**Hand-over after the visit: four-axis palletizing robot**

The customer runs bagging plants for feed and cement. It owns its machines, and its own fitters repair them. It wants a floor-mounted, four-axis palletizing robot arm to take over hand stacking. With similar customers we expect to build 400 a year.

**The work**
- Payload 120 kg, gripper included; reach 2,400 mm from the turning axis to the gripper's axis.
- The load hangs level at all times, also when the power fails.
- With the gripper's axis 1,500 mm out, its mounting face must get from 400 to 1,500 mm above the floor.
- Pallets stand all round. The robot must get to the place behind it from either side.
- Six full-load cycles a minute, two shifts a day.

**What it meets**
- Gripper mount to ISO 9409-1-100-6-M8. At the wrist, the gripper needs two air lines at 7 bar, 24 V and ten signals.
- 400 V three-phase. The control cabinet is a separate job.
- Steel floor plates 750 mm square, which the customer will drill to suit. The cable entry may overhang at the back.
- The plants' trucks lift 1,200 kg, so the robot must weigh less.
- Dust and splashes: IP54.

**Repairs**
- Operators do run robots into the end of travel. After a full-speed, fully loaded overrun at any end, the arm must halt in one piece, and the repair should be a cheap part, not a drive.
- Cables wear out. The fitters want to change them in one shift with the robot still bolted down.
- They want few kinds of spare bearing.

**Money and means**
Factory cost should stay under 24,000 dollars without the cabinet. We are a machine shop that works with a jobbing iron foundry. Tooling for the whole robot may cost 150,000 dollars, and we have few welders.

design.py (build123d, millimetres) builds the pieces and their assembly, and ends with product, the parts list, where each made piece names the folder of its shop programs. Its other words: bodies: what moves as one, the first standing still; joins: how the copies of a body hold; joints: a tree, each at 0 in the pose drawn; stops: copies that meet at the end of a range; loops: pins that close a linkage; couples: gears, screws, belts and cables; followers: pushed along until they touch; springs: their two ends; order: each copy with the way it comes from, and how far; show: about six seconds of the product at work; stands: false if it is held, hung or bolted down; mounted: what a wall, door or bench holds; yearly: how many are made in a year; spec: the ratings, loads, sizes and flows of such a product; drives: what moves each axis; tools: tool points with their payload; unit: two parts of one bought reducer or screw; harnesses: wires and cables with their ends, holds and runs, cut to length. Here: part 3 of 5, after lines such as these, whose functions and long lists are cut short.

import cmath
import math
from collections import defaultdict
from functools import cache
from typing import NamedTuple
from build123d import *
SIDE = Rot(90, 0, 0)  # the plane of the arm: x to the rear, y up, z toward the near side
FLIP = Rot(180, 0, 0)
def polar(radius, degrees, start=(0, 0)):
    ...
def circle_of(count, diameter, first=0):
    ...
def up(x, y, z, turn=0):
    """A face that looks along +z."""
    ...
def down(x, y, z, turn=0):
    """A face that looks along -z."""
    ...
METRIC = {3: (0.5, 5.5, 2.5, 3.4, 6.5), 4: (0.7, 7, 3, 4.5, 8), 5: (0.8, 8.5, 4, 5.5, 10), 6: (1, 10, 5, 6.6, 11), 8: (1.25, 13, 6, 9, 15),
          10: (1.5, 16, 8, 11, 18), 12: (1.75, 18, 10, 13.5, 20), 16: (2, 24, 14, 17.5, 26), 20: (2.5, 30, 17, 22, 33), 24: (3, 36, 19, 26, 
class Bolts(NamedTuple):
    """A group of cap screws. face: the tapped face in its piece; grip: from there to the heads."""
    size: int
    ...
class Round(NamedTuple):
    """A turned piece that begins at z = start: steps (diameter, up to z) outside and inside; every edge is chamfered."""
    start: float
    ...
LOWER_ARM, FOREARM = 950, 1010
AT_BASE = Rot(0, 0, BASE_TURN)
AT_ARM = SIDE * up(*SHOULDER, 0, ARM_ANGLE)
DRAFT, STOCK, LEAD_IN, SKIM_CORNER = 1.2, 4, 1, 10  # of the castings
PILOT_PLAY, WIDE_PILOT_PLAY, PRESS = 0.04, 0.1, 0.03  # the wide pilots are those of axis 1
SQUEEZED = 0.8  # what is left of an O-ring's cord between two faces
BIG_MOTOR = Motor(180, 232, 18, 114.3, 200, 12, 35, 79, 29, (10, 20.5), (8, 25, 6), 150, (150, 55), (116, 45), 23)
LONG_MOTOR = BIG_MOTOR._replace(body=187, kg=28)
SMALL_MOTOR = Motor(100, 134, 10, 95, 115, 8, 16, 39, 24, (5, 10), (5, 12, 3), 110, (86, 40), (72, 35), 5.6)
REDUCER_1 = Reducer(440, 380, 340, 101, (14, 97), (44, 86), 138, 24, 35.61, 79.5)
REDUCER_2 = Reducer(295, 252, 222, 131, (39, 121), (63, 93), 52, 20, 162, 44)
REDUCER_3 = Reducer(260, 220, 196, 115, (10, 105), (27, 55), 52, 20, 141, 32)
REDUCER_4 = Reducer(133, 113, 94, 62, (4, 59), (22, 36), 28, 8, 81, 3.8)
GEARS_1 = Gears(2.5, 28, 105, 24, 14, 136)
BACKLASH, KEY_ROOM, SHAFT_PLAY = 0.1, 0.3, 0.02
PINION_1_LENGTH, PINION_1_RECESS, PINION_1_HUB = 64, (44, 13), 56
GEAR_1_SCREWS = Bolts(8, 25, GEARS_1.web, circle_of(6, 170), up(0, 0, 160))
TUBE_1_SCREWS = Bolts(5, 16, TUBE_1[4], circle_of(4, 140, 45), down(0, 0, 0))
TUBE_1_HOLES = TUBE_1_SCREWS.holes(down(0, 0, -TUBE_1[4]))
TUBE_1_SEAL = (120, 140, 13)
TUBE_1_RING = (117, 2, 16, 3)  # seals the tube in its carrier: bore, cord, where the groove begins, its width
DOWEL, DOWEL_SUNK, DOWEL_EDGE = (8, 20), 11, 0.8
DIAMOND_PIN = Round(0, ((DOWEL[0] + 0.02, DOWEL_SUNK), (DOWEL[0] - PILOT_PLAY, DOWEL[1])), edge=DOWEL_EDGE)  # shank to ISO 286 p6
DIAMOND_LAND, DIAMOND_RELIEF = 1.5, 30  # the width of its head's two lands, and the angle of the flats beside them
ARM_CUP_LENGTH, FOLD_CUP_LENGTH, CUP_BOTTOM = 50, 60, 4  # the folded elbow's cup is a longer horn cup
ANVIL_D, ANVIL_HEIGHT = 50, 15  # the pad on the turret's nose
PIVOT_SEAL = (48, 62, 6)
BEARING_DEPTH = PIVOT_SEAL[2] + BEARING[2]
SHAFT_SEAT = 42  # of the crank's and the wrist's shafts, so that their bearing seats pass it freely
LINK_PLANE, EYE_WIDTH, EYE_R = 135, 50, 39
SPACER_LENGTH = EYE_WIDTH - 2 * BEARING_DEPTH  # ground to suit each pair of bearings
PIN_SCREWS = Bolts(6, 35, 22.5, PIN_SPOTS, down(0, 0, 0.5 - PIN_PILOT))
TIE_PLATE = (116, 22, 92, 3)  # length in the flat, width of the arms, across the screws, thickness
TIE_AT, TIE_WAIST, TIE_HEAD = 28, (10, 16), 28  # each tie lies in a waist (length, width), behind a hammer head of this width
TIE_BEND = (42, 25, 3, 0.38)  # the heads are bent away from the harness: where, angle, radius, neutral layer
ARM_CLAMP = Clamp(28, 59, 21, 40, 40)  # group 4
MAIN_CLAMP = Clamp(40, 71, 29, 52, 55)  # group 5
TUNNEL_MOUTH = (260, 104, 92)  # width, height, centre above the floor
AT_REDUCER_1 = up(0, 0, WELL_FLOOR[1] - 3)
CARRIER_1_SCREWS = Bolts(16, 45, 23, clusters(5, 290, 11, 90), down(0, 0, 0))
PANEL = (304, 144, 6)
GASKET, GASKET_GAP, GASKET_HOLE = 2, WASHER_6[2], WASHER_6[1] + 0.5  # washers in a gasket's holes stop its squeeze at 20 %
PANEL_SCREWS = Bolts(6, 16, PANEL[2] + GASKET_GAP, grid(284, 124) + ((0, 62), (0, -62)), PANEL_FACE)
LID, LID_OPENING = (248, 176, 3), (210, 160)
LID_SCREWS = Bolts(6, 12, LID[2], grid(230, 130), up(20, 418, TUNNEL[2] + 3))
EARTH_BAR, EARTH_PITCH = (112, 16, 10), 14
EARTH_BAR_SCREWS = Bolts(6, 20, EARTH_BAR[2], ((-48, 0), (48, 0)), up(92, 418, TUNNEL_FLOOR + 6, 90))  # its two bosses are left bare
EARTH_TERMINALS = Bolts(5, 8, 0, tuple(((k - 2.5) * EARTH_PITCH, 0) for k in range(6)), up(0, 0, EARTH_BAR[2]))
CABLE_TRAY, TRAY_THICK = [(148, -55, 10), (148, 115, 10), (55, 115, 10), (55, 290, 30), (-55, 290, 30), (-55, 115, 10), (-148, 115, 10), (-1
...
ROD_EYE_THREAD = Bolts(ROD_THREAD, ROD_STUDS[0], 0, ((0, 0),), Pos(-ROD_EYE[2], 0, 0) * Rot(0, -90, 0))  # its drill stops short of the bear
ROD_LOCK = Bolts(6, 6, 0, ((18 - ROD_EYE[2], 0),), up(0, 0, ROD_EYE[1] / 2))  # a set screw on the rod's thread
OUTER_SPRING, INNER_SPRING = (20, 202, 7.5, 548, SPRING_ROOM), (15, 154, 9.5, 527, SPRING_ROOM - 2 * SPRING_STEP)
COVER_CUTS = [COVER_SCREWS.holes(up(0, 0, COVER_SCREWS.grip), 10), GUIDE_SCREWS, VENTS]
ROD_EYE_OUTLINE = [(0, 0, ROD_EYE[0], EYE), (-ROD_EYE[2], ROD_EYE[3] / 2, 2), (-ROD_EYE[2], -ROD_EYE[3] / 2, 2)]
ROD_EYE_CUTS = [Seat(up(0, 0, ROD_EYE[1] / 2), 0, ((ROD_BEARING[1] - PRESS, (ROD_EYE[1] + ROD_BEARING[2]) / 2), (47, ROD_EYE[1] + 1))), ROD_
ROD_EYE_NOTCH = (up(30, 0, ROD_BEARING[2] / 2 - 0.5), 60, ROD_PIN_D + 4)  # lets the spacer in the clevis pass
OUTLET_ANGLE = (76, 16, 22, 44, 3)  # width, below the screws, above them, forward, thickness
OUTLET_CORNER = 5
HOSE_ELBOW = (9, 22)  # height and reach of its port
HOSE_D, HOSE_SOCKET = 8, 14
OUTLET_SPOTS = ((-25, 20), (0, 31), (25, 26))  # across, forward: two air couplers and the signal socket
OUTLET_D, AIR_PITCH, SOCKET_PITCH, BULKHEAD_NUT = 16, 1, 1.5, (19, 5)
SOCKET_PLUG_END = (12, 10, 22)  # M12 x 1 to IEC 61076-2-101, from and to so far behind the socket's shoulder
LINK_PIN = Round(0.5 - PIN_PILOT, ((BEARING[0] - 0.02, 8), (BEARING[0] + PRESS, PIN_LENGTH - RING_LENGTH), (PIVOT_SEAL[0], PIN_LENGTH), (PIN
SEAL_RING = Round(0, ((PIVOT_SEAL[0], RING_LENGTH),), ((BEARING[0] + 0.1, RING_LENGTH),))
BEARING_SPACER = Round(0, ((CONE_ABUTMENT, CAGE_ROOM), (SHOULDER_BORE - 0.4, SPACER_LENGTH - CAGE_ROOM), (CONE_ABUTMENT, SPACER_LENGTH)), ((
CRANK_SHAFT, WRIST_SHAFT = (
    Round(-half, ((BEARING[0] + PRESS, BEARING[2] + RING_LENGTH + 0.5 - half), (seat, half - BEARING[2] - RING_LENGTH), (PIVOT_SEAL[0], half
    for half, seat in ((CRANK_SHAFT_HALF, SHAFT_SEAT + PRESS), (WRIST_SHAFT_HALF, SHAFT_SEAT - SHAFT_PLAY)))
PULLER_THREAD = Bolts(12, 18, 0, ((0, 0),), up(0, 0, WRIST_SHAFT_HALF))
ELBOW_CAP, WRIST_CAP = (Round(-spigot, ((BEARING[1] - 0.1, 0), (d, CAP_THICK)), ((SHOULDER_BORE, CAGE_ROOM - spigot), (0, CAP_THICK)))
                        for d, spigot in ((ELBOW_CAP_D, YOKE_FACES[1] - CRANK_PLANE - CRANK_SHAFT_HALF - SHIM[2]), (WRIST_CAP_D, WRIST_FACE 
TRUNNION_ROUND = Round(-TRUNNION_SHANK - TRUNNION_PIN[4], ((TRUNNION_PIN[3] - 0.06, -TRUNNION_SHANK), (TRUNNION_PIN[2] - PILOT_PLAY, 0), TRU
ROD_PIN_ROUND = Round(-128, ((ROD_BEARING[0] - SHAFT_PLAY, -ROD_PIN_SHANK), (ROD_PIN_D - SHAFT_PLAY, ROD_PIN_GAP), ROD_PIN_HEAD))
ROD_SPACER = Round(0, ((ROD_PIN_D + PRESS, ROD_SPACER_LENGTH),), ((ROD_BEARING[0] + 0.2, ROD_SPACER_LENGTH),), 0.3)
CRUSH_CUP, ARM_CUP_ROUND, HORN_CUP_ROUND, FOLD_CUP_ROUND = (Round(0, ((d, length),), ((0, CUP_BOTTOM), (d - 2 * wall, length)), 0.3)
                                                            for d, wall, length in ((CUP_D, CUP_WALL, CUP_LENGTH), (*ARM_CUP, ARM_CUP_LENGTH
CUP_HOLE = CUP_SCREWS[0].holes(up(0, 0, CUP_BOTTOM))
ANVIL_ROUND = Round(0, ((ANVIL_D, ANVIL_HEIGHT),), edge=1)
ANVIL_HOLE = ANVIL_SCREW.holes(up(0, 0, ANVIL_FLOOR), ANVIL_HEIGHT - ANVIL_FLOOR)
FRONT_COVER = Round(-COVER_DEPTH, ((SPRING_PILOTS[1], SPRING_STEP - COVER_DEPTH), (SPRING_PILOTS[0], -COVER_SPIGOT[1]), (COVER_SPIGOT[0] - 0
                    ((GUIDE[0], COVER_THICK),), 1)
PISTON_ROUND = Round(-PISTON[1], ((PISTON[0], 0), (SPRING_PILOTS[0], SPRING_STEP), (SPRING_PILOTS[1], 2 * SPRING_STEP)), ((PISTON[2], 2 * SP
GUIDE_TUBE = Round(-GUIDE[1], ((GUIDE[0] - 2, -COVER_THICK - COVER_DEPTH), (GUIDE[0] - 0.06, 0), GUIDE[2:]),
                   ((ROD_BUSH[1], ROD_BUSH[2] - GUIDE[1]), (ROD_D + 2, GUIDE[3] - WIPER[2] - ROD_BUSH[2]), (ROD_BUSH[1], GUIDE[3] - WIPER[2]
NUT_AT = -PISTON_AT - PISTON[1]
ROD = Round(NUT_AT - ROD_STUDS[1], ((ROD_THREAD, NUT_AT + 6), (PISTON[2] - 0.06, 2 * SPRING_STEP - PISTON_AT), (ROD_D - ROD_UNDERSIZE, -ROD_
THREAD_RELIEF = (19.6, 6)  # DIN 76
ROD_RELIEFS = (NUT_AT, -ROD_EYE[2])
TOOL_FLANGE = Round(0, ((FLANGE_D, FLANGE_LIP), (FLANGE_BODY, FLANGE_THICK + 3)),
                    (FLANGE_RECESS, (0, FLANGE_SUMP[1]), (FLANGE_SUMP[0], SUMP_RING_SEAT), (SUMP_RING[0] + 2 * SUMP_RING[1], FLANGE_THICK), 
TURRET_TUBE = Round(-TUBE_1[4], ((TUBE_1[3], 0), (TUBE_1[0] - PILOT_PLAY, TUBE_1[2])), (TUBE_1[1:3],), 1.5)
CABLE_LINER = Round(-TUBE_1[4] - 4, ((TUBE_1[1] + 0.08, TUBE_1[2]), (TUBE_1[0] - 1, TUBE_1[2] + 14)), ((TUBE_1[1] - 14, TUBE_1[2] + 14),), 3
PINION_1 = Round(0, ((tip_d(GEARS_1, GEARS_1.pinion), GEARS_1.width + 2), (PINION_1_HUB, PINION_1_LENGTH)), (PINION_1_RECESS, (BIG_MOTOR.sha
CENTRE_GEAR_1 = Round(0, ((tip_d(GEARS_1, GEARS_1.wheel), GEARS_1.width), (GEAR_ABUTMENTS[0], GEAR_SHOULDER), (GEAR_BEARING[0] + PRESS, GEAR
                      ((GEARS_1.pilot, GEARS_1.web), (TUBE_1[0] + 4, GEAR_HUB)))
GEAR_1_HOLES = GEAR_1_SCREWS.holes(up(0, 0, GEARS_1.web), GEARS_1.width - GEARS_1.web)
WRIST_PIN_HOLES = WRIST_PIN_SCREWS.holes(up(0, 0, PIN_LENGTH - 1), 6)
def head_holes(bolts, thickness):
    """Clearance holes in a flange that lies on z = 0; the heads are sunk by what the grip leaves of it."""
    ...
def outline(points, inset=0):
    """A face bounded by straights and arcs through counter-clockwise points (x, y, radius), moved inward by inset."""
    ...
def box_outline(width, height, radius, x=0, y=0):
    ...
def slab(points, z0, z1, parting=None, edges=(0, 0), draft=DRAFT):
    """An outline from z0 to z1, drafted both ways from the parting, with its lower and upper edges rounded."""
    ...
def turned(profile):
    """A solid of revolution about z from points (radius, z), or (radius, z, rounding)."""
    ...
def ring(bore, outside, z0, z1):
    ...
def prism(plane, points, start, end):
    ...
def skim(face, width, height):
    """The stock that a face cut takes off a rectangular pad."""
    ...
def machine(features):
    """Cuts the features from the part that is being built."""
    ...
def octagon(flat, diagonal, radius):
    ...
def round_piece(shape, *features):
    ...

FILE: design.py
def make_link_pin():
    return round_piece(LINK_PIN, PIN_SCREWS)


def make_wrist_link_pin():
    return round_piece(LINK_PIN, WRIST_PIN_HOLES)


def make_seal_ring():
    return round_piece(SEAL_RING)


def make_bearing_spacer():
    return round_piece(BEARING_SPACER)


def make_crank_shaft():
    return round_piece(CRANK_SHAFT)


def make_wrist_shaft():
    d, width = SHAFT_GROOVE
    with BuildPart() as shaft:
        add(round_piece(WRIST_SHAFT, PULLER_THREAD))
        add(ring(d, SHAFT_SEAT + 1, -width / 2, width / 2), mode=Mode.SUBTRACT)
    return shaft.part


def make_rod_spacer():
    return round_piece(ROD_SPACER)


def make_elbow_cap():
    return round_piece(ELBOW_CAP, head_holes(ELBOW_CAP_SCREWS, CAP_THICK))


def make_wrist_cap():
    return round_piece(WRIST_CAP, head_holes(WRIST_CAP_SCREWS[0], CAP_THICK))


def make_trunnion_pin():
    return round_piece(TRUNNION_ROUND, head_holes(TRUNNION_SCREWS[0], TRUNNION_PIN[1]))


def make_rod_pin():
    return round_piece(ROD_PIN_ROUND, head_holes(ROD_PIN_SCREWS, ROD_PIN_HEAD[1]))


def make_front_cover():
    with BuildPart() as cover:
        add(round_piece(FRONT_COVER, *COVER_CUTS))
        Box(CAN_FLATS, 2 * CAN_RIM, 4 * COVER_THICK, mode=Mode.INTERSECT)
    return cover.part


def make_piston():
    return round_piece(PISTON_ROUND)


def make_guide_tube():
    return round_piece(GUIDE_TUBE, head_holes(GUIDE_SCREWS, GUIDE[3]))


def make_balancer_rod():
    with BuildPart() as rod:
        add(round_piece(ROD))
        add([ring(THREAD_RELIEF[0], ROD_THREAD + 1, z, z + THREAD_RELIEF[1]) for z in ROD_RELIEFS], mode=Mode.SUBTRACT)
    return rod.part

def make_tool_flange():
    return round_piece(TOOL_FLANGE, *FLANGE_CUTS)


def grooved(tube, seal):
    bore, cord, start, width = seal
    with BuildPart() as part:
        add(tube)
        add(ring(bore, bore + 2 * cord, start, start + width), mode=Mode.SUBTRACT)
    return part.part


def make_turret_tube():
    return grooved(round_piece(TURRET_TUBE, TUBE_1_HOLES), TUBE_1_RING)


def make_cable_liner():
    ((outside, shoulder), (collar, top)), ((bore, _),), low, r = CABLE_LINER.outside, CABLE_LINER.inside, CABLE_LINER.start, CABLE_LINER.edge
    return turned([(bore / 2, low, r), (outside / 2, low, r), (outside / 2, shoulder), (collar / 2, shoulder), (collar / 2, top, r), (bore / 2, top, r)])


def gear(blank, module, teeth, *features):
    """Involute spur teeth of 20 degrees on a turned blank; a tooth stands on +x."""
    pitch, pressure = module * teeth / 2, math.radians(20)
    base, root, tip = pitch * math.cos(pressure), pitch - 1.25 * module, pitch + 1.1 * module

    def half_tooth(r):
        angle = math.acos(min(base / r, 1))
        return math.degrees((math.pi * module / 2 - BACKLASH) / (2 * pitch) + math.tan(pressure) - pressure - math.tan(angle) + angle)

    radii = [root + (tip - root) * k / 5 for k in range(6)]
    flanks = [[Vector(polar(r, 360 * k / teeth + way * half_tooth(r))) for r in radii[::-way]] for k in range(teeth) for way in (-1, 1)]
    rim = Wire([edge for k, flank in enumerate(flanks) for edge in (Edge.make_line(flanks[k - 1][-1], flank[0]), Edge.make_spline(flank))])
    with BuildPart() as part:
        extrude(Pos(0, 0, -1) * Face(rim), blank.outside[-1][1] + 2, dir=(0, 0, 1), clean=False)
        add(round_piece(blank, *features), mode=Mode.INTERSECT, clean=False)
    return part.part


def pinion(blank, gears, motor):
    width, height = motor.key  # keyway to DIN 6885
    with BuildPart() as part:
        add(gear(blank, gears.module, gears.pinion))
        Box(height + KEY_ROOM, width, 200, align=(Align.MIN, Align.CENTER, Align.CENTER), mode=Mode.SUBTRACT)
    return part.part


def make_turret_pinion():
    return pinion(PINION_1, GEARS_1, BIG_MOTOR)


def make_turret_gear():
    return gear(CENTRE_GEAR_1, GEARS_1.module, GEARS_1.wheel, GEAR_1_HOLES)


def make_stop_slider():
    (length, _, height), (lug, width, tall) = SLIDER, SLIDER_LUG
    with BuildPart() as slider:
        with BuildSketch(Plane.XZ) as side:
            Rectangle(length, height, align=(Align.CENTER, Align.MIN))
            Rectangle(lug, height + tall, align=(Align.CENTER, Align.MIN))
            fillet(side.vertices().sort_by_distance((0, height, 0))[:2], SKIM_CORNER)
        extrude(amount=width / 2, both=True)
        add(slab(box_outline(*SLIDER[:2], SLIDER_CORNER), 0, height, draft=0))
        machine(CUP_SCREWS)
    return slider.part


def make_crush_cup():
    return round_piece(CRUSH_CUP, CUP_HOLE)


def make_arm_cup():
    return round_piece(ARM_CUP_ROUND, CUP_HOLE)


def make_horn_cup():
    return round_piece(HORN_CUP_ROUND, CUP_HOLE)


def make_fold_cup():
    return round_piece(FOLD_CUP_ROUND, CUP_HOLE)


def make_stop_anvil():
    return round_piece(ANVIL_ROUND, ANVIL_HOLE)


def make_earth_bar():
    with BuildPart() as bar:
        Box(*EARTH_BAR, align=(Align.CENTER, Align.CENTER, Align.MIN))
        for spots, d in (passing(EARTH_BAR_SCREWS), (EARTH_TERMINALS.spots, EARTH_TERMINALS.size)):
            with Locations(*spots):
                Hole(d / 2)
    return bar.part


def make_stop_cover():
    with BuildPart() as cover:
        add(plate(box_outline(*TROUGH_COVER[:2], SKIM_CORNER), TROUGH_COVER[2], windows=[box_outline(*TROUGH_SLOT, SKIM_CORNER)]))
        machine([head_holes(TROUGH_SCREWS, TROUGH_COVER[2])])
    return cover.part


def make_rod_eye():
    with BuildPart() as eye:
        add(slab(ROD_EYE_OUTLINE, -ROD_EYE[1] / 2, ROD_EYE[1] / 2, draft=0))
        add(skim(*ROD_EYE_NOTCH), mode=Mode.SUBTRACT)
        machine(ROD_EYE_CUTS)
    return eye.part


def make_battery_cover():
    with BuildPart() as cover:
        add(slab(box_outline(*BATTERY_COVER[:2], 8), 0, BATTERY_COVER[2], draft=0))
        add(slab(box_outline(*BATTERY_ROOM[:2], SKIM_CORNER), 0, BATTERY_ROOM[2], draft=0), mode=Mode.SUBTRACT)
        machine([BATTERY_HOLES])
    return cover.part


def make_outer_spring():
    wire, outside, _, _, fitted = OUTER_SPRING
    return ring(outside - 2 * wire, outside, 0, fitted)


def make_inner_spring():
    wire, outside, _, _, fitted = INNER_SPRING
    return ring(outside - 2 * wire, outside, 0, fitted)


# ---------------------------------------------------------------- sheet pieces


def plate(points, thickness, holes=(), windows=()):
    """A flat piece with groups of round holes (spots, diameter) and with windows."""
    edge, openings = outline(points), [outline(window) for window in windows]
    with BuildPart() as part:
        with BuildSketch():
            add(edge)
            for spots, d in holes:
                with Locations(*spots):
                    Circle(d / 2, mode=Mode.SUBTRACT)
            for opening in openings:
                add(opening, mode=Mode.SUBTRACT)
        extrude(amount=thickness)
    return part.part


def passing(bolts):
    return bolts.spots, METRIC[bolts.size][3]


def shifted(spots, *origins):
    return tuple((x + dx, y + dy) for x, y in origins for dx, dy in spots)


def make_connector_plate():
    holes = [passing(PANEL_SCREWS), (shifted(SOCKET_HOLES, *SOCKET_SPOTS), 4), (UNION_SPOTS, OUTLET_D + 0.5), ((EARTH_SPOT,), 9),
             (shifted(BOARD_HOLES, BOARD_SPOT), STANDOFF_HOLE), (shifted(BATTERY_SCREWS.spots, BATTERY_SPOT), BATTERY_SCREWS.size), ((GROMMET_SPOT,), GROMMET[1])]
    return plate(box_outline(*PANEL[:2], 6), PANEL[2], holes, [box_outline(*SOCKET_CUTOUT, 3, *spot) for spot in SOCKET_SPOTS])


def make_plate_gasket():
    return plate(box_outline(*PANEL[:2], 6), GASKET, [(PANEL_SCREWS.spots, GASKET_HOLE)], [box_outline(*TUNNEL_MOUTH[:2], 12)])


def make_battery_gasket():
    return plate(box_outline(*BATTERY_COVER[:2], 8), GASKET, [(BATTERY_SCREWS.spots, GASKET_HOLE)], [box_outline(*BATTERY_ROOM[:2], SKIM_CORNER)])


def make_battery_board():
    return plate(box_outline(*BOARD[:2], BOARD_CORNER), BOARD[2], [(BOARD_HOLES, 3.2), (shifted(HOLDER_PEGS, CELL_SPOT), 2.6)])


def make_cable_tray():
    return plate(CABLE_TRAY, TRAY_THICK, [passing(CABLE_TRAY_SCREWS)])


def make_tunnel_lid():
    return plate(box_outline(*LID[:2], 10), LID[2], [passing(LID_SCREWS)])


def make_forearm_hatch():
    return plate(box_outline(*HATCH[:2], 7), HATCH[2], [passing(HATCH_SCREWS)])


def make_zero_plate():
    return plate(box_outline(*ZERO_PLATE[:2], 2), ZERO_PLATE[2], [passing(ZERO_SCREWS)])


def make_rear_cap():
    spots, d = passing(REAR_CAP_SCREWS)
    with BuildPart() as cap:
        with BuildSketch():
            Circle(REAR_CAP[0] / 2)
            with Locations(*spots):
                Circle(d / 2, mode=Mode.SUBTRACT)
        extrude(amount=REAR_CAP[1])
    return cap.part


def tie_blank():
    length, width, across, thickness = TIE_PLATE
    start, end, waist = TIE_AT - TIE_WAIST[0] / 2, TIE_AT + TIE_WAIST[0] / 2, TIE_WAIST[1] / 2
    quarter = [(length / 2, TIE_HEAD / 2, 4), (end, TIE_HEAD / 2, 2), (end, waist, 1), (start, waist, 1), (start, TIE_HEAD / 2, 2), (width / 2, TIE_HEAD / 2, 4), (width / 2, across / 2, 4)]
    half = quarter + [(-x, y, r) for x, y, r in reversed(quarter)]
    return plate(half + [(-x, -y, r) for x, y, r in half], thickness, [passing(TURRET_TIE)])


def make_tie_plate():
    """A cross: its bar is screwed to two bosses, and the harness is tied to both tongues."""
    (start, angle, radius, layer), thickness, blank = TIE_BEND, TIE_PLATE[3], tie_blank()
    allowance, line = math.radians(angle) * (radius + layer * thickness), Axis((start, 0, -radius), (0, 1, 0))
    with BuildPart() as head:
        add(Pos(-allowance, 0) * blank)
        split(bisect_by=Plane.YZ.offset(start))
    with BuildPart() as tongue:
        revolve(head.faces().sort_by(Axis.X)[0], line, angle)
        add(head.part.rotate(line, angle))
    with BuildPart() as cross:
        add(blank)
        Box(2 * start, 2 * TIE_PLATE[2], 4 * thickness, mode=Mode.INTERSECT)
        with PolarLocations(0, 2):
            add(tongue.part)
    return cross.part


def make_clamp_plate():
    centre = tuple(CLAMP_SCREWS.face.position)[:2]
    return plate(CLAMP_PLATE, CRANK_CLAMP_SCREWS.grip, [passing(CRANK_CLAMP_SCREWS), (shifted(CLAMP_SCREWS.spots, centre), CLAMP_SCREWS.size)])


def make_cable_mast():
    tapped_spots = [tuple((MAST_CLAMP.face * Pos(*spot)).position)[:2] for spot in MAST_CLAMP.spots]
    return plate(MAST, MAST_THICK, [passing(MAST_SCREWS), (tapped_spots, MAST_CLAMP.size)])


def make_outlet_angle():
    width, below, above, forward, thickness = OUTLET_ANGLE
    spots, d = passing(OUTLET_SCREWS)
    with BuildPart() as angle:
        with BuildSketch(Plane.YZ) as section:
            Polygon((-below, 0), (above, 0), (above, forward), (above - thickness, forward), (above - thickness, thickness), (-below, thickness), align=None)
            fillet(section.vertices().sort_by_distance((above, 0, 0))[0], 2 * thickness)
            fillet(section.vertices().sort_by_distance((above - thickness, thickness, 0))[0], thickness)
        extrude(amount=width / 2, both=True)
        fillet(angle.edges().filter_by(Axis.Z).group_by(Axis.Y)[0] + angle.edges().filter_by(Axis.Y).group_by(Axis.Z)[-1], OUTLET_CORNER)
        with Locations(*spots):
            Hole(d / 2)
        with Locations(*(Pos(x, above, z) * SIDE for x, z in OUTLET_SPOTS)):
            Hole((OUTLET_D + 0.5) / 2)
    return angle.part


# ---------------------------------------------------------------- bought parts


def hexagon(across, z0, z1):
    return prism(Plane.XY, circle_of(6, across / math.cos(math.pi / 6)), z0, z1)


@cache
def make_screw(size, length):
    _, head, key, _, _ = METRIC[size]
    with BuildPart() as screw:
        add(turned([(0, -length), (size / 2 - 0.5, -length), (size / 2, 0.5 - length), (size / 2, 0), (head / 2, 0), (head / 2, 0.9 * size), (head / 2 - 0.1 * size, size), (0, size)]))
        add(hexagon(key, 0.45 * size, size), mode=Mode.SUBTRACT)
    return screw.part


def make_set_screw(size, length):
    with BuildPart() as screw:
        add(turned([(0, -length), (0.4 * size, -length), (size / 2, 0.1 * size - length), (size / 2, 0), (0, 0)]))
        add(hexagon(size / 2, -0.4 * length, 0), mode=Mode.SUBTRACT)
    return screw.part


def make_diamond_pin():
    """Its lands look along y."""
    r, land = DOWEL[0] / 2, DIAMOND_LAND / 2
    corner, slope = math.sqrt((r - PILOT_PLAY / 2) ** 2 - land ** 2), math.tan(math.radians(DIAMOND_RELIEF))
    relief = [(r, -r), (r, r), *((land + (corner - abs(y)) * slope, y) for y in (r, 0, -r))]
    with BuildPart() as pin:
        add(round_piece(DIAMOND_PIN))
        with BuildSketch(Plane.XY.offset(DOWEL_SUNK)):
            with PolarLocations(0, 2):
                Polygon(*relief, align=None)
        extrude(amount=DOWEL[1] - DOWEL_SUNK, mode=Mode.SUBTRACT)
    return pin.part


def make_washer(bore, outside, thickness):
    return ring(bore, outside, 0, thickness)


def make_nut(size, across, height, collar=0):
    with BuildPart() as nut:
        add(hexagon(across, 0, height))
        if collar:
            add(turned([(0, height), (0.47 * across, height), (0.4 * across, height + collar), (0, height + collar)]))
        Hole(size / 2)
    return nut.part


def make_o_ring(bore, cord):
    with BuildPart() as seal:
        Torus((bore + cord) / 2, cord / 2)
    return seal.part


def make_lip_seal(bore, outside, width):
    """Its lip is drawn 0.15 into the shaft."""
    lip, rim = bore / 2 - 0.15, outside / 2
    return turned([(lip + 1.2, 0), (rim, 0), (rim, width), (rim - 1.5, width), (rim - 1.5, 1.5), (lip + 2.4, 1.5), (lip + 2, width - 1), (lip, width - 1), (lip, width - 2.5)])


def make_race(bore, outside, width, inner):
    """A ring of a rolling bearing; the rollers count to the outer one."""
    split = bore + 0.4 * (outside - bore)
    return ring(bore, split - 0.1, 0, width) if inner else ring(split, outside, 0, width)


def make_ball_race(bore, outside, width, inner):
    """A ring of a deep groove bearing; the row of balls counts to the outer one, and runs in the inner one's groove."""
    ball = (outside - bore) / 4
    with BuildPart() as race:
        add(make_race(bore, outside, width, inner))
        with Locations((0, 0, width / 2)):
            Torus((bore + outside) / 4, ball / 2 + 0.05 * inner, mode=Mode.SUBTRACT if inner else Mode.ADD)
    return race.part


def make_trunnion_bush():
    bore, outside, length, flange, thickness = TRUNNION_BUSH
    return round_piece(Round(-length, ((outside + 0.04, 0), (flange, thickness)), ((bore, thickness),)))


def main_bearing(unit):
    return unit.carrier_d - unit.bearing, (unit.body_d + unit.carrier_d) / 2, unit.bearing


def bearing_levels(unit):
    return unit.case[0] + 4, unit.case[1] - unit.bearing


def case_ring(unit):
    return unit.body_d - 5, 3


def spigot_ring(motor):
    return round(motor.spigot - 3.2), 2


def pilot_play(unit):
    return WIDE_PILOT_PLAY if unit is REDUCER_1 else PILOT_PLAY


def make_reducer_case(unit, screws):
    (z0, z1), (f0, f1), (b0, b1) = unit.case, unit.flange, bearing_levels(unit)
    body, seat = unit.body_d - pilot_play(unit), main_bearing(unit)[1]
    nose = unit.flange_d - 6 if unit is REDUCER_4 else body  # the wrist's case is scalloped round its screw heads
    with BuildPart() as case:
        add(round_piece(Round(z0, ((nose, f0), (unit.flange_d, f1), (body, z1)),
                              ((unit.carrier_d + 0.1, b0), (seat, b0 + unit.bearing), (seat - unit.bearing / 2, b1), (seat, z1)))))
        add(ring(case_ring(unit)[0], body + 1, f1 + 3, f1 + 7), mode=Mode.SUBTRACT)
        machine([screws.holes(down(0, 0, f0), f0 - z0)])
    return case.part


def make_reducer_carrier(unit, tube, *screws):
    """The carrier with its cranks and cycloidal discs, as one."""
    (b0, b1), seat = bearing_levels(unit), main_bearing(unit)[0]
    discs = main_bearing(unit)[1] - unit.bearing / 2 - 1
    outside = ((unit.carrier_d - pilot_play(unit), b0 - 1), (seat + 4, b0), (seat, b0 + unit.bearing + 2), (discs, b1 - 2), (seat, unit.case[1]), (seat + 4, unit.length))
    return round_piece(Round(0, outside, ((tube, unit.length / 4), (unit.bore + 8, unit.length / 4 + 10), (unit.bore, unit.length))), *screws)


def make_input_sleeve(unit, tube, gears, screws):
    top, flange = screws.face.position.Z, 2 * math.hypot(*screws.spots[0]) + 2.5 * screws.size
    outside = ((unit.bore + 7.94, unit.length / 4 + 9.9), (unit.bore - 0.1, top - screws.depth + 1), (flange, top), (gears.pilot - PILOT_PLAY, top + gears.web - 1))
    return round_piece(Round(unit.length / 4 + 0.1, outside, ((tube + 3, outside[-1][1]),)), screws)


def make_input_gear(unit, motor, motor_face):
    """The reducer's input gear, bored for the draw screw and keyed for the shaft of the motor, whose flange lies at motor_face."""
    floor, top = motor_face - motor.shaft - 1, motor_face - motor.collar
    size, _, web = motor.end_screw
    inside = ((METRIC[size][4], floor - web), (METRIC[size][3], floor), (motor.shaft_d, top))
    with BuildPart() as part:
        add(round_piece(Round(unit.length / 4 + 1, ((motor.shaft_d - 1, floor - 12), (unit.bore - 1, top)), inside)))
        with Locations((0, 0, floor)):
            Box(motor.key[1] + KEY_ROOM, motor.key[0], 100, align=(Align.MIN, Align.CENTER, Align.MIN), mode=Mode.SUBTRACT)
    return part.part


def motor_sockets(motor):
    """The mouths of the power and the encoder socket; each looks along the motor's +x."""
    return [Pos(x + 20, 0, z) * Rot(0, 90, 0) for x, z in
            ((motor.square / 2, 28 - motor.body), (motor.encoder[0] / 2, -motor.body - motor.brake[1] - motor.encoder[1] / 2))]


def make_motor_housing(motor):
    side, journal = motor.square - 4, motor.shaft_d + 5
    corner = motor.circle / 2 - METRIC[motor.screw][1] / 2 - 3
    with BuildPart() as housing:
        with BuildSketch():
            Rectangle(motor.square, motor.square)
            Circle(motor.corner_d / 2, mode=Mode.INTERSECT)
            with PolarLocations(motor.circle / 2, 4, 45):
                Circle(METRIC[motor.screw][3] / 2, mode=Mode.SUBTRACT)
        extrude(amount=-motor.flange)
        add(slab(octagon(side / 2, corner, 4), -motor.body, -motor.flange, draft=0))
        add([ring(0, motor.spigot - PILOT_PLAY, 0, 4.6), motor_sockets(motor)[0] * ring(0, 26, -24, 0)])
        add([ring(spigot_ring(motor)[0], motor.spigot + 1, 1.2, 3.9), ring(0, 0.84 * side, 14 - motor.body, -motor.flange - 4), ring(0, journal + 0.1, -motor.body, 5)], mode=Mode.SUBTRACT)
    return housing.part


def make_motor_stator(motor):
    return ring(0.52 * motor.square, 0.84 * (motor.square - 4), 20 - motor.body, -motor.flange - 10)


def make_motor_rotor(motor):
    journal, tail = motor.shaft_d + 5, -motor.body - motor.brake[1] - 15
    steps = ((10, tail + 15), (journal, -motor.body - 14), (0.6 * motor.brake[0], -motor.body - 8), (journal, 24 - motor.body), (0.52 * motor.square - 2, -motor.flange - 14),
             (journal, motor.collar), (motor.shaft_d - SHAFT_PLAY, motor.shaft))
    with BuildPart() as rotor:
        add(round_piece(Round(tail, steps), end_screw(motor)))
        with Locations((motor.shaft_d / 2 - 2, 0, motor.collar + 2)):
            Box(motor.key[1] - motor.shaft_d / 2 + 2, motor.key[0], motor.shaft - motor.collar - 3, align=(Align.MIN, Align.CENTER, Align.MIN))
    return rotor.part


def make_motor_brake(motor):
    d, length = motor.brake
    return round_piece(Round(-motor.body - length, ((d, -motor.body),), ((motor.shaft_d + 7, -motor.body - 14.3), (0.6 * d + 2, -motor.body - 7.7), (motor.shaft_d + 7, -motor.body)), 1.5))


def make_motor_encoder(motor):
    (d, length), top = motor.encoder, -motor.body - motor.brake[1]
    with BuildPart() as encoder:
        add(turned([(0, top - length), (d / 2, top - length, 5), (d / 2, top), (5.1, top), (5.1, top - 17), (0, top - 17)]))
        add(motor_sockets(motor)[1] * ring(0, 20, -24, 0))
    return encoder.part


def end_screw(motor):
    size, length, clamped = motor.end_screw
    return Bolts(size, length, clamped + 1, ((0, 0),), up(0, 0, motor.shaft))


def make_end_washer(motor):
    size, _, thickness = motor.end_screw
    return make_washer(METRIC[size][3], motor.shaft_d + 7, thickness)


def make_core_plug(d):
    return turned([(d / 2 - 3, -9), (d / 2 + 0.3, -9), (d / 2 + 0.3, 0), (d / 2 + 4, 0), (d / 2 + 3, 2), (0, 2), (0, -1), (d / 2 - 3, -1)])


def make_grommet():
    bore, hole, collar, thickness = GROMMET
    return round_piece(Round(-thickness, ((hole + 1, 0), (hole + 0.6, PANEL[2]), (collar, PANEL[2] + thickness)), ((bore, PANEL[2] + thickness),)))


def make_grease_nipple():
    with BuildPart() as nipple:
        add(turned([(0, -7), (4, -7), (4, 4), (2.2, 6), (2.2, 8), (3.25, 9.5), (2, 12), (0, 12)]))
        add(hexagon(10, 0, 4))
    return nipple.part


def make_drain_plug():
    with BuildPart() as plug:
        add(turned([(0, -7), (4, -7), (4, 0), (5.8, 0), (5.8, 3), (0, 3)]))
        add(hexagon(4, -1, 3), mode=Mode.SUBTRACT)
    return plug.part


def make_bulkhead(start, outside, inside=()):
    """A fitting whose threaded barrel passes a plate, which lies under z = 0."""
    with BuildPart() as fitting:
        add(round_piece(Round(start, outside, inside)))
        add(make_nut(OUTLET_D - 4, *BULKHEAD_NUT))
    return fitting.part


def make_air_union():
    sockets = ((HOSE_D, HOSE_SOCKET - BULKHEAD_TAIL), (6, 20 - HOSE_SOCKET), (HOSE_D, 20))
    return make_bulkhead(-BULKHEAD_TAIL, ((OUTLET_D, 0), (15, 20)), sockets)


def make_air_outlet():
    return make_bulkhead(-BULKHEAD_TAIL, ((OUTLET_D, 0), (17, 24), (13, 46), (15, 66), (12, 80), (14, 92)), ((HOSE_D, HOSE_SOCKET - BULKHEAD_TAIL), (6, 92)))


def make_gripper_socket():
    d, barrel, end = SOCKET_PLUG_END
    return make_bulkhead(-end, ((d, -barrel), (OUTLET_D, 0), (18, 36)))


def make_hose_elbow():
    """Its stem is plugged into a fitting below z = 0; the hose leaves along +x."""
    height, reach = HOSE_ELBOW
    port = Pos(0, 0, height) * Rot(0, 90, 0)
    with BuildPart() as elbow:
        add([ring(0, HOSE_D, 1 - HOSE_SOCKET, 0), ring(0, 15, 0, height + 8), port * ring(0, 14, 0, reach)])
        add([ring(0, 5.5, -HOSE_SOCKET, height + 4), port * ring(0, 5, 0, reach), port * ring(0, HOSE_D, reach - HOSE_SOCKET, reach)], mode=Mode.SUBTRACT)
    return elbow.part


def make_clamp_half(clamp, bolts):
    sunk = 2 * clamp.height - bolts.grip
    with BuildPart() as half:
        add(slab(box_outline(clamp.length, clamp.width, 6), 0, clamp.height, edges=(3, 0), draft=0))
        add(Pos(0, 0, clamp.height) * Rot(0, 90, 0) * ring(0, clamp.bore, -clamp.length, clamp.length), mode=Mode.SUBTRACT)
        machine([bolts.holes(down(0, 0, sunk), sunk)])
    return half.part


def make_limit_switch_body():
    length, width, height = SWITCH
    along = Pos(0, 0, PLUNGER_LEVEL) * Rot(0, -90, 0)
    with BuildPart() as body:
        add(plate(box_outline(length, width, 2, -length / 2), height, [passing(SWITCH_SCREWS)]))
        add(along * ring(0, 12, -SWITCH_NOSE, length + SWITCH_SOCKET))
        add([along * ring(0, 8.1, -SWITCH_NOSE, 2), along * ring(0, 10.2, *PLUNGER_ROOM)], mode=Mode.SUBTRACT)
    return body.part


def make_limit_switch_plunger():
    """The origin is the roller's centre."""
    with BuildPart() as plunger:
        add([SIDE * ring(0, 2 * ROLLER_R, -2, 2), ring(0, 8, 1, PLUNGER_STEM), ring(0, 10, PLUNGER_STEM, PLUNGER_STEM + PLUNGER_COLLAR)])
    return plunger.part


def make_socket_housing():
    with BuildPart() as housing:
        add(plate(box_outline(*SOCKET_FLANGE, 4), 4, [(SOCKET_HOLES, 4.5)]))
        add(slab(box_outline(*SOCKET_BODY, 5), 4, 28, draft=0))
        add(slab(box_outline(*SOCKET_INSERT, 2), -1, 29, draft=0), mode=Mode.SUBTRACT)
    return housing.part


def make_socket_insert():
    return slab(box_outline(*SOCKET_INSERT, 2), -SOCKET_TAIL, 20, draft=0)


# ---------------------------------------------------------------- parts list

YELLOW, DARK_GREY, BLACK, STEEL, BLACKENED, ZINC = "#f6c200 paint", "#34373f paint", "black paint", "steel", "blackened steel", "zinc steel"
IRON, C45, ALLOY, GEAR_STEEL, SHEET = "ductile iron", "steel C45", "alloy steel 42CrMo4", "case-hardening steel 16MnCr5", "mild steel S235"
ALUMINIUM, RUBBER, ACETAL = "aluminium 6061-T6", "rubber NBR", "acetal (POM)"

PIECES = {name: {"folder": name.lower().replace(" ", "_"), "material": material, "finish": finish} for material, finish, names in (
    (IRON, DARK_GREY, ["Base", "Neck ring"]),
    (IRON, YELLOW, ["Turret", "Link bracket", "Lower arm", "Forearm", "Bell crank", "Rear link", "Top link", "Wrist housing", "Balancer can", "Elbow yoke"]),
    (C45, YELLOW, ["Elbow cap", "Wrist cap", "Front cover"]),
    (ALLOY, YELLOW, ["Link pin", "Wrist link pin"]),
    (ALLOY, STEEL, ["Crank shaft", "Wrist shaft", "Seal ring", "Bearing spacer", "Rod spacer"]),
    (ALLOY, ZINC, ["Trunnion pin"]),
    (ALLOY, BLACKENED, ["Rod pin", "Stop slider"]),
    (C45, BLACKENED, ["Tool flange", "Guide tube", "Piston", "Rod eye", "Turret tube", "Stop cover"]),
    (ACETAL, "black plastic", ["Cable liner"]),
    (C45, "chrome", ["Balancer rod"]),
    (GEAR_STEEL, STEEL, ["Turret pinion", "Turret gear"]),
    ("spring steel", BLACKENED, ["Outer spring", "Inner spring"]),
    (SHEET, YELLOW, ["Forearm hatch", "Rear cap"]),
    (SHEET, BLACK, ["Tie plate", "Clamp plate", "Outlet angle", "Zero plate", "Cable tray", "Cable mast"]),
    (SHEET, ZINC, ["Connector plate"]),
    (ALUMINIUM, BLACK, ["Battery cover"]),
    (RUBBER, "black rubber", ["Plate gasket", "Battery gasket"]),
    ("FR4", "green plastic", ["Battery board"]),
    (SHEET, DARK_GREY, ["Tunnel lid"]),
    (SHEET, ZINC, ["Crush cup"]),
    ("brass C360", "nickel", ["Earth bar"]),
    (SHEET, YELLOW, ["Arm cup"]),
    (SHEET, ZINC, ["Horn cup", "Fold cup"]),
    (C45, BLACKENED, ["Stop anvil"])) for name in names}


def tapped(*groups):
    return [{"male": False, "d": g.size, "pitch": g.pitch, "from": point(g.face, *spot), "to": point(g.face, *spot, -g.depth)} for g in groups for spot in g.spots]


def stud(size, length, pitch=0):
    return [{"male": True, "d": size, "pitch": pitch or METRIC[size][0], "from": [0, 0, 0], "to": [0, 0, -length]}]


def point(place, x=0, y=0, z=0):
    return [round(v, 4) for v in (place * Pos(x, y, z)).position]


def heading(place, x=0, y=0, z=1):
    return [round(v, 7) for v in ((place * Pos(x, y, z)).position - place.position).normalized()]


def buy(name, what, finish, grams, material="steel", **more):
    PIECES[name] = {"bought": what, "finish": finish, "material": material, "grams": round(grams), **more}


for size, unit, what in (("Main", BIG_MOTOR, "AC servo motor 400 V 4.4 kW 28 N m 16 A, 1500 rpm rated and 3600 at most, flange 180, with shaft seal, 24 V brake, thermistor and absolute encoder"),
                         ("Shoulder", LONG_MOTOR, "AC servo motor 400 V 5.5 kW 35 N m 21 A, 1500 rpm rated and 3600 at most, flange 180, with shaft seal, 24 V brake of 40 N m, thermistor and absolute encoder"),
                         ("Wrist", SMALL_MOTOR, "AC servo motor 400 V 1.5 kW 4.8 N m 5 A, 3000 rpm rated and 6000 at most, flange 100, with shaft seal, 24 V brake, thermistor and absolute encoder")):
    for part, share, finish in (("housing", 0.2, BLACK), ("stator", 0.4, "copper"), ("rotor", 0.24, STEEL), ("brake", 0.13, BLACK), ("encoder", 0.03, BLACK)):
        buy(f"{size} motor {part}", what, finish, 1000 * unit.kg * share, threads=tapped(end_screw(unit)) if part == "rotor" else [])
for axis, unit, what, output_holes, input_holes in (
        (1, REDUCER_1, "hollow cycloidal reducer RV-320C, 3136 N m", (CARRIER_1_SCREWS, TUBE_1_SCREWS), (GEAR_1_SCREWS,)),
        (2, REDUCER_2, "cycloidal reducer RV-380N, 3724 N m", (CARRIER_2_SCREWS,), ()),
        (3, REDUCER_3, "cycloidal reducer, flange 260, 2400 N m", (CARRIER_3_SCREWS,), ()),
        (4, REDUCER_4, "cycloidal reducer RV-25N, 245 N m", (CARRIER_4_SCREWS,), ())):
    for part, share, holes in (("case", 0.25, ()), ("carrier", 0.625, output_holes), ("input", 0.025, input_holes), ("outer ring", 0.03, ()), ("inner ring", 0.02, ())):
        buy(f"Reducer {axis} {part}", f"{what}, {unit.ratio}:1", YELLOW if part == "case" and axis > 1 else STEEL, 1000 * unit.kg * share, threads=tapped(*holes))
buy("Bearing inner ring", "tapered roller bearing 32908, 40 x 62 x 15", STEEL, 70)
buy("Bearing outer ring", "tapered roller bearing 32908, 40 x 62 x 15", STEEL, 90)
buy("Rod bearing inner ring", "sealed spherical roller bearing BS2-2205-2RS/C3, 25 x 52 x 23", STEEL, 110)
buy("Rod bearing outer ring", "sealed spherical roller bearing BS2-2205-2RS/C3, 25 x 52 x 23", STEEL, 150)
buy("Gear bearing inner ring", "deep groove ball bearing 61828, 140 x 175 x 18", STEEL, 350)
buy("Gear bearing outer ring", "deep groove ball bearing 61828, 140 x 175 x 18", STEEL, 500)
buy("Diamond pin", "hardened and ground diamond dowel pin {} x {}, shank p6, head {:g}".format(*DOWEL, DIAMOND_PIN.outside[1][0]), STEEL, 6)
buy("Shim", "shim for bearing outer rings, 56 x 62 x 0.5", STEEL, 2)
for part, grams, finish, material in (("body", 90, BLACK, "zinc"), ("plunger", 10, STEEL, "steel")):
    buy(f"Limit switch {part}", "sealed limit switch with sprung roller plunger, 2 positive-opening contacts 24 V 1 A, M12 socket", finish, grams, material)
for name, sizes, grams in (("Pivot seal", PIVOT_SEAL, 14), ("Turret tube seal", TUBE_1_SEAL, 80), ("Rod wiper", WIPER, 5)):
    buy(name, "lip seal {} x {} x {}".format(*sizes), "black rubber", grams, RUBBER)
buy("Rod bush", "graphite-plugged bronze bush 40 x 46 x 40", "bronze", 140, "phosphor bronze")
buy("Trunnion bush", "flanged graphite-plugged bronze bush 32 x 38 x 20", "bronze", 70, "phosphor bronze")
buy("Main end washer", "shaft end washer 9 x 42 x 6", STEEL, 62)
for d in (CORE_HOLE_D, *(hole[2] for hole in FOREARM_CORE_HOLES)):
    buy(f"Core plug {d}", f"rubber blanking plug for a hole of {d}", "black rubber", d / 4, RUBBER)
buy("Grommet", "push-in rubber grommet for a cable of 5.5, for a hole of 9", "black rubber", 1, RUBBER)
buy("Grease nipple", "grease nipple DIN 71412 A, M8 x 1", ZINC, 6, threads=stud(8, 7, 1))
buy("Drain plug", "screw plug DIN 908, M8 x 1", ZINC, 5, threads=stud(8, 7, 1))
for name, port in (("Base plug", DRAIN_1), ("Flange plug", DRAIN_4)):
    buy(name, f"taper screw plug DIN 906, M{port.size} x {port.pitch}", ZINC, port.size ** 2 / 24, threads=stud(port.size, port.length, port.pitch))
buy("Cable clamp half", f"block clamp DIN 3015 for {ARM_CLAMP.bore}, one half", "black plastic", 20, "PP")
buy("Main clamp half", f"block clamp DIN 3015 for {MAIN_CLAMP.bore}, one half", "black plastic", 30, "PP")
for name, what in (("Power socket", "modular crimp insert 12 x 40 A, 8 x 16 A and PE"), ("Socket", "crimp insert")):
    buy(f"{name} housing", f"heavy-duty bulkhead socket, size 16 B, with {what}", "grey paint", 160, "aluminium A380")
    buy(f"{name} insert", f"heavy-duty bulkhead socket, size 16 B, with {what}", "grey plastic", 110, "PC")
buy("Air union", "bulkhead push-in union for 8 mm hose, M16 x 1", "nickel", 30, "brass C360", threads=stud(OUTLET_D, BULKHEAD_TAIL, AIR_PITCH))
buy("Air outlet", "bulkhead air coupling with long stem, push-in for 8 mm, M16 x 1", BLACKENED, 80, threads=stud(OUTLET_D, BULKHEAD_TAIL, AIR_PITCH))
buy("Hose elbow", "plug-in elbow for 8 mm hose", "black plastic", 6, "PBT-GF30")
buy("Gripper socket", "panel feed-through M12, 12 pins, barrel M16 x 1.5, with dust cap", "black plastic", 35, "brass C360", threads=stud(OUTLET_D, SOCKET_PLUG_END[1], SOCKET_PITCH))
for name, pitch in (("Bulkhead nut", AIR_PITCH), ("Socket nut", SOCKET_PITCH)):
    buy(name, f"thin lock nut M16 x {pitch}, 19 across flats", "nickel", 5, "brass C360",
        threads=[{"male": False, "d": OUTLET_D, "pitch": pitch, "from": [0, 0, 0], "to": [0, 0, BULKHEAD_NUT[1]]}])
PIECES.update({"Piston nut": {"bought": "ISO7040 M24"}, "Earth nut": {"bought": "ISO4032 M8"}, "Dowel": {"bought": "ISO2338 {}x{}".format(*DOWEL)},
               "Standoff": {"bought": f"STANDOFF M3x{STANDOFF}"}, "Gasket washer": {"bought": "ISO7089 M6"}, "Earth washer": {"bought": "ISO7089 M8"},
               "Earth screw": {"bought": "ISO4762 M8x16", "finish": ZINC}, "Bonding screw": {"bought": "ISO4762 M8x12", "finish": ZINC},
               "Terminal screw": {"bought": "ISO4762 M{}x{}".format(*EARTH_TERMINALS), "finish": ZINC},
               "Set screw": {"bought": "ISO4026 M{}x{}".format(*ROD_LOCK)}, "Shaft set screw": {"bought": "ISO4026 M{}x{}".format(*SHAFT_LOCK)}})
PIECES["Balancer rod"]["threads"] = [{"male": True, "d": ROD_THREAD, "pitch": 3, "from": [0, 0, a], "to": [0, 0, b]} for a, b in
                                     ((NUT_AT, ROD.start), (THREAD_RELIEF[1] - ROD_EYE[2], ROD.outside[-1][1]))]
PIECES["Rod eye"]["threads"] = tapped(ROD_EYE_THREAD)

# ---------------------------------------------------------------- where each copy goes, in the order of assembly

PLACES, BODIES, JOINS = defaultdict(list), defaultdict(list, base=[]), []
UP, DOWN, NEAR, FAR, FRONT, REAR = [0, 0, 1], [0, 0, -1], [0, -1, 0], [0, 1, 0], [-1, 0, 0], [1, 0, 0]


def copy(piece, body, place, pressed=None):
    """Enters one more copy of a piece, and gives its name; pressed: the copy that it is a press fit with."""
    PLACES[piece].append(place)
    BODIES[body].append(name := f"{piece}-{len(PLACES[piece])}")
    if pressed:
        JOINS.append([name, pressed, "press"])
    return name


def put(copies, way=None, travel=100):
    return [{"put": [copies] if isinstance(copies, str) else copies, **({"from": way, "travel": travel} if way else {})}]


def bench(name, steps, way, travel):
    """A group that is built aside and then fitted."""
    return [{"group": name, "steps": steps}, *put(f"@{name}", way, travel)]


def screws(bolts, body, place=Pos(), painted=False, sunk=0, coated=False):
    """Class 12.9, tightened to torque, with thread locker, which also seals holes that go through; a coated screw is bought with it on."""
    piece = f"{'Painted screw' if painted else 'Screw'} M{bolts.size}x{bolts.length}{', thread lock' if coated else ''}"
    PIECES[piece] = {"bought": f"ISO4762 M{bolts.size}x{bolts.length}", "finish": YELLOW if painted else BLACKENED}
    return put([copy(piece, body, place * bolts.face * Pos(*spot, bolts.grip)) for spot in bolts.spots], heading(place * bolts.face), bolts.length + sunk + 12)


def o_ring(size, body, place):
    piece = "O ring {}x{}".format(*size)
    PIECES[piece] = {"bought": "ORING {}x{}".format(*size)}
    return put(copy(piece, body, place), heading(place))


def tube_ring(seal, body, place):
    bore, cord, start, width = seal
    return [{**step, "travel": 200} for step in o_ring((bore, cord), body, place * Pos(0, 0, start + width / 2))]


def reducer(axis, unit, place, case, carrier, drive=None, turn=0, output=None):
    """The parts of a reducer, on the bodies that carry them, and the O-ring on its case; a hollow one holds its input sleeve."""
    name = f"Reducer {axis}"
    parts = [copy(f"{name} case", case, place), copy(f"{name} carrier", carrier, output or place)]
    parts += [copy(f"{name} input", drive, place * Rot(0, 0, turn))] if drive else []
    parts += [copy(f"{name} {ring_name} ring", body, place * Pos(0, 0, z)) for z in bearing_levels(unit) for ring_name, body in (("outer", case), ("inner", carrier))]
    return put(parts) + o_ring(case_ring(unit), case, place * Pos(0, 0, unit.flange[1] + 5))


def servo(size, unit, place, body, rotor, rotor_place=None):
    parts = [copy(f"{size} motor {part}", body, place) for part in ("housing", "stator", "brake", "encoder")]
    return put([*parts, copy(f"{size} motor rotor", rotor, rotor_place or place)]) + o_ring(spigot_ring(unit), body, place * Pos(0, 0, 2.55))


def geared_servo(size, unit, place, body, rotor, rotor_place, pinion_name, recess):
    """A motor with its pinion slid on the key, and clamped to the shaft's shoulder by a washer and a screw."""
    steps = servo(size, unit, place, body, rotor, rotor_place)
    end = rotor_place * Pos(0, 0, unit.shaft + 1)
    return (steps + put(copy(pinion_name, rotor, end * down(0, 0, recess)), DOWN) + put(copy(f"{size} end washer", rotor, end), DOWN)
            + screws(end_screw(unit), rotor, rotor_place))


def coaxial_servo(axis, size, unit, place, body, rotor, gear_place):
    """A motor that carries the reducer's input gear on its key, held by a draw screw; the two come out together."""
    steps = servo(size, unit, place, body, rotor)
    return steps + put(copy(f"Reducer {axis} input", rotor, gear_place), heading(place)) + screws(end_screw(unit), rotor, place)


def dowels(holes, body, piece, place=Pos(), sunk=DOWEL_SUNK):
    """A round dowel, or the pilot at the face's origin, locates. The last hole takes a diamond pin, pressed in with its lands across the line between the two."""
    face, ((x0, y0), (x, y)) = place * holes.face, ((0, 0), *holes.spots)[-2:]
    pins = [copy("Dowel", body, face * Pos(*spot, -sunk), piece) for spot in holes.spots[:-1]]
    pins.append(copy("Diamond pin", body, face * up(x, y, -sunk, math.degrees(math.atan2(y - y0, x - x0))), piece))
    return put(pins, heading(face), 30)


def screw_in(piece, port, body, place=Pos()):
    """A plug or set screw in its tapped hole."""
    face = place * port.face * Pos(*port.spots[0], port.grip)
    return put(copy(piece, body, face), heading(face), port.length + 8)


def stop(piece, bolts, body, place=Pos(), height=ARM_CUP_LENGTH):
    """A cup of axis 2 or 3, or the anvil, and the screw through its floor."""
    return put(copy(piece, body, place * bolts.face), heading(place * bolts.face), 20) + screws(bolts, body, place, sunk=height, coated=True)


def clamp_seat(piece, bolts, body, place):
    return put(copy(piece, body, place * bolts.face), heading(place * bolts.face), 150 if body == "base" else 25)


def clamp_lid(piece, clamp, bolts, body, place):
    return put(copy(piece, body, place * bolts.face * down(0, 0, 2 * clamp.height)), heading(place * bolts.face), 150 if body == "base" else 25) + screws(bolts, body, place)


def pivot_bearing(face, housing, body, shaft, shaft_body):
    """A bearing and its seal in a bore below face."""
    seat, way = face * Pos(0, 0, -BEARING_DEPTH), heading(face)
    rings = [copy("Bearing outer ring", body, seat, housing), copy("Bearing inner ring", shaft_body, seat, shaft)]
    return put(rings, way, 40), put(copy("Pivot seal", body, face * FLIP, housing), way, 40)


def crank_cup(face, housing):
    """The outer ring of a bearing of the bell crank, pressed into the bore below face."""
    return put(copy("Bearing outer ring", "lower arm", face * Pos(0, 0, -BEARING_DEPTH), housing), NEAR, 40)


def crank_cone(face, housing):
    """The seal for that bore is slid onto the crank's shaft, and the cone is pressed on after it."""
    way = heading(face * FLIP)
    return (put(copy("Pivot seal", "lower arm", face * FLIP, housing), way, 40)
            + put(copy("Bearing inner ring", "crank", face * Pos(0, 0, -BEARING_DEPTH), "Crank shaft-1"), way, 40))


def reversed_way(steps):
    return [{**step, "from": [-v for v in step["from"]]} for step in steps]


def link(piece, body, place, length, pins):
    """A link with the bearings and seals of both eyes; pins: (copy, body) for each eye.

    The pin's screws clamp seal ring, inner rings and spacer into one stack, so that the rollers carry only their preload."""
    steps = put(name := copy(piece, body, place))
    for x, pin in zip((0, length), pins):
        steps += sum(pivot_bearing(place * up(x, 0, EYE_WIDTH / 2), name, body, *pin), [])
        steps += put(copy("Bearing spacer", pin[1], place * Pos(x, 0, -SPACER_LENGTH / 2)), FAR, 40)
        steps += sum(pivot_bearing(place * down(x, 0, -EYE_WIDTH / 2), name, body, *pin), [])
    return steps


def seal_ring(face, body):
    """The ring between a lug, whose face this is, and the first bearing."""
    return copy("Seal ring", body, face)


def shim(face, depth, body):
    """Between a cap on this face and the outer ring that lies so deep below it."""
    return put(copy("Shim", body, face * Pos(0, 0, -depth)), heading(face), 30)


def gasket(piece, face, bolts):
    """A flat gasket, drawn unsqueezed, and the washers in its holes."""
    return put(copy(piece, "base", face), heading(face), 60) + put([copy("Gasket washer", "base", face * Pos(*spot)) for spot in bolts.spots], heading(face), 20)


def grease(ports, body, place=Pos()):
    return put([copy(piece, body, place * ports.face * Pos(*spot)) for piece, spot in zip(("Grease nipple", "Drain plug"), ports.spots)], heading(place * ports.face), 20)


def tie_plate(bolts, body, place=Pos()):
    return put(copy("Tie plate", body, place * bolts.face), heading(place * bolts.face), 20) + screws(bolts, body, place)


def bulkhead(piece, body, face, thickness, nut="Bulkhead nut"):
    return put(copy(piece, body, face), heading(face), 30) + put(copy(nut, body, face * down(0, 0, -thickness)), heading(face * FLIP), 20)


# Axis 1; the base stands on trestles
AT_MOTOR_1, AT_MOTOR_2 = MOTOR_1_SCREWS.face * FLIP, MOTOR_2_SCREWS.face * FLIP
AT_WELL, AT_SLEEVE_1 = AT_BASE * AT_REDUCER_1, AT_REDUCER_1 * Rot(0, 0, MOTOR_1_TURN + 180 / GEARS_1.wheel)
AT_MAST, AT_SLIDER = MAST_SCREWS.face * Pos(0, 0, -MAST_THICK), AT_BASE * AT_TROUGH * Pos(0, 0, -TROUGH[2])
ORDER = put(copy("Base", "base", AT_BASE)) + dowels(WELL_DOWEL, "base", "Base-1", AT_BASE, WELL_DOWEL_SUNK) + screw_in("Base plug", DRAIN_1, "base", AT_BASE)
ORDER += o_ring(OUTFLOW_RING, "base", AT_BASE * OUTFLOW.face * Pos(*OUTFLOW_SPOT, OUTFLOW.sunk / 2))
ORDER += bench("slider", [
    *put(copy("Stop slider", "stop slider", AT_SLIDER)),
    *(step for bolts in CUP_SCREWS
      for step in put(copy("Crush cup", "stop slider", AT_SLIDER * bolts.face), heading(AT_SLIDER * bolts.face), 20) + screws(bolts, "stop slider", AT_SLIDER, sunk=CUP_LENGTH))], UP, 80)
ORDER += put(copy("Stop cover", "base", AT_BASE * AT_TROUGH), UP) + screws(TROUGH_SCREWS, "base", AT_BASE)
ORDER += put(copy("Cable tray", "base", AT_BASE * CABLE_TRAY_SCREWS.face), DOWN) + screws(CABLE_TRAY_SCREWS, "base", AT_BASE)
ORDER += bench("turret", [
    *put(copy("Turret", "turret", Pos())),
    *put(copy("Turret tube seal", "turret", GEAR_SEAT.face * Pos(0, 0, -GEAR_SEAT.steps[-1][1]), "Turret-1"), DOWN),
    *dowels(TURRET_DOWEL, "turret", "Turret-1"),
    *bench("neck", put(copy("Neck ring", "turret", Pos())) + o_ring(NECK_SEAL, "turret", up(0, 0, NECK_FACES[1] - SQUEEZED * NECK_SEAL[1] / 2)), DOWN, 60),
    *screws(NECK_SCREWS, "turret"),
    *bench("reducer 1", [
        *reducer(1, REDUCER_1, AT_REDUCER_1, "turret", "base", "turret gear", MOTOR_1_TURN + 180 / GEARS_1.wheel, AT_WELL),
        *put(copy("Turret gear", "turret gear", AT_SLEEVE_1 * GEAR_1_SCREWS.face), UP),
        *screws(GEAR_1_SCREWS, "turret gear", AT_SLEEVE_1),
        # tight on the hub, and free to slide in the roof
        *put([copy("Gear bearing inner ring", "turret gear", GEAR_SEAT.face * FLIP, "Turret gear-1"), copy("Gear bearing outer ring", "turret", GEAR_SEAT.face * FLIP)], UP)], DOWN, 120),
    *screws(CASE_1_SCREWS, "turret"),
    *bench("turret tube", [*put(copy("Turret tube", "base", AT_WELL)), *tube_ring(TUBE_1_RING, "base", AT_WELL),
                           *put(copy("Cable liner", "base", AT_WELL, "Turret tube-1"), UP, 230)], DOWN, 240),
    *screws(TUBE_1_SCREWS, "base", AT_WELL),
    *grease(GREASE_1, "turret"), *grease(GREASE_2, "turret"), *tie_plate(TURRET_TIE, "turret"),
    *put(copy("Cable mast", "turret", AT_MAST), FAR, 20), *screws(MAST_TAPS, "turret"),
    *stop("Stop anvil", ANVIL_SCREW, "turret", height=ANVIL_HEIGHT), *stop("Arm cup", BACK_STOP_SCREW, "turret")], UP, 200)
ORDER += screws(CARRIER_1_SCREWS, "base", AT_WELL)
ORDER += bench("motor 1", geared_servo("Main", BIG_MOTOR, AT_MOTOR_1, "turret", "turret rotor", down(*MOTOR_1_SPOT, MOTOR_1_PAD, MOTOR_1_TURN + 180), "Turret pinion", PINION_1_RECESS[1]), UP, 420)
ORDER += screws(MOTOR_1_SCREWS, "turret")

# Axis 2
CRANK_BORES = [(AT_ARM * CRANK_SEAT.face, "Lower arm-1"), (AT_ARM * Pos(LOWER_ARM, 0) * YOKE_MOUTH.face, "Elbow yoke-1")]
ORDER += bench("reducer 2", reducer(2, REDUCER_2, AT_ARM * AT_REDUCER_2, "turret", "lower arm"), NEAR, 320)
ORDER += screws(CASE_2_SCREWS, "turret", painted=True)
ORDER += bench("motor 2", coaxial_servo(2, "Shoulder", LONG_MOTOR, AT_MOTOR_2, "turret", "shoulder rotor", AT_SHOULDER * AT_REDUCER_2), FAR, 320) + screws(MOTOR_2_SCREWS, "turret")
ORDER += bench("lower arm", [
    *put(copy("Lower arm", "lower arm", AT_ARM)),
    *put([copy(f"Core plug {CORE_HOLE_D}", "lower arm", AT_ARM * down(*spot, ARM_FACES[0]), "Lower arm-1") for spot in ARM_CORE_HOLES], FAR),
    *crank_cup(*CRANK_BORES[0]),
    *(step for holes in (*ARM_DOWELS, YOKE_DOWELS) for step in dowels(holes, "lower arm", "Lower arm-1", AT_ARM)),
    *(step for piece, bolts, height in (("Arm cup", DOG_SCREW, ARM_CUP_LENGTH), ("Fold cup", FOLD_SCREW, FOLD_CUP_LENGTH), ("Horn cup", HORN_SCREW, ARM_CUP_LENGTH))
      for step in stop(piece, bolts, "lower arm", AT_ARM, height)),
    {"put": [copy("Rod spacer", "lower arm", AT_ARM * ROD_PIN_HOLE.face, "Lower arm-1")], "path": [[0, -12, 0], [0, 0, -80]]},
    *(step for bolts in ARM_TIES for step in tie_plate(bolts, "lower arm", AT_ARM))], NEAR, 300)
ORDER += screws(CARRIER_2_SCREWS, "lower arm", AT_ARM * AT_REDUCER_2, painted=True)

# Balancer: its springs are squeezed under a press until the piston nut is on; from then on the rod holds them, also with the can off.
# It is pinned and unpinned at dead centre, with the lower arm 18 degrees forward and a jacking screw in place of the rear cap;
AT_COVER, AT_GUIDE, AT_PISTON, AT_EYE = AT_CAN * COVER_SCREWS.face, AT_CAN * Pos(0, 0, CAN_FRONT), AT_ROD * Pos(0, 0, -PISTON_AT), AT_ROD * Rot(0, -90, 0)
AT_ROD_BEARING = AT_EYE * Pos(0, 0, -ROD_BEARING[2] / 2)
AHEAD, BEHIND = heading(AT_CAN), heading(AT_CAN * FLIP)
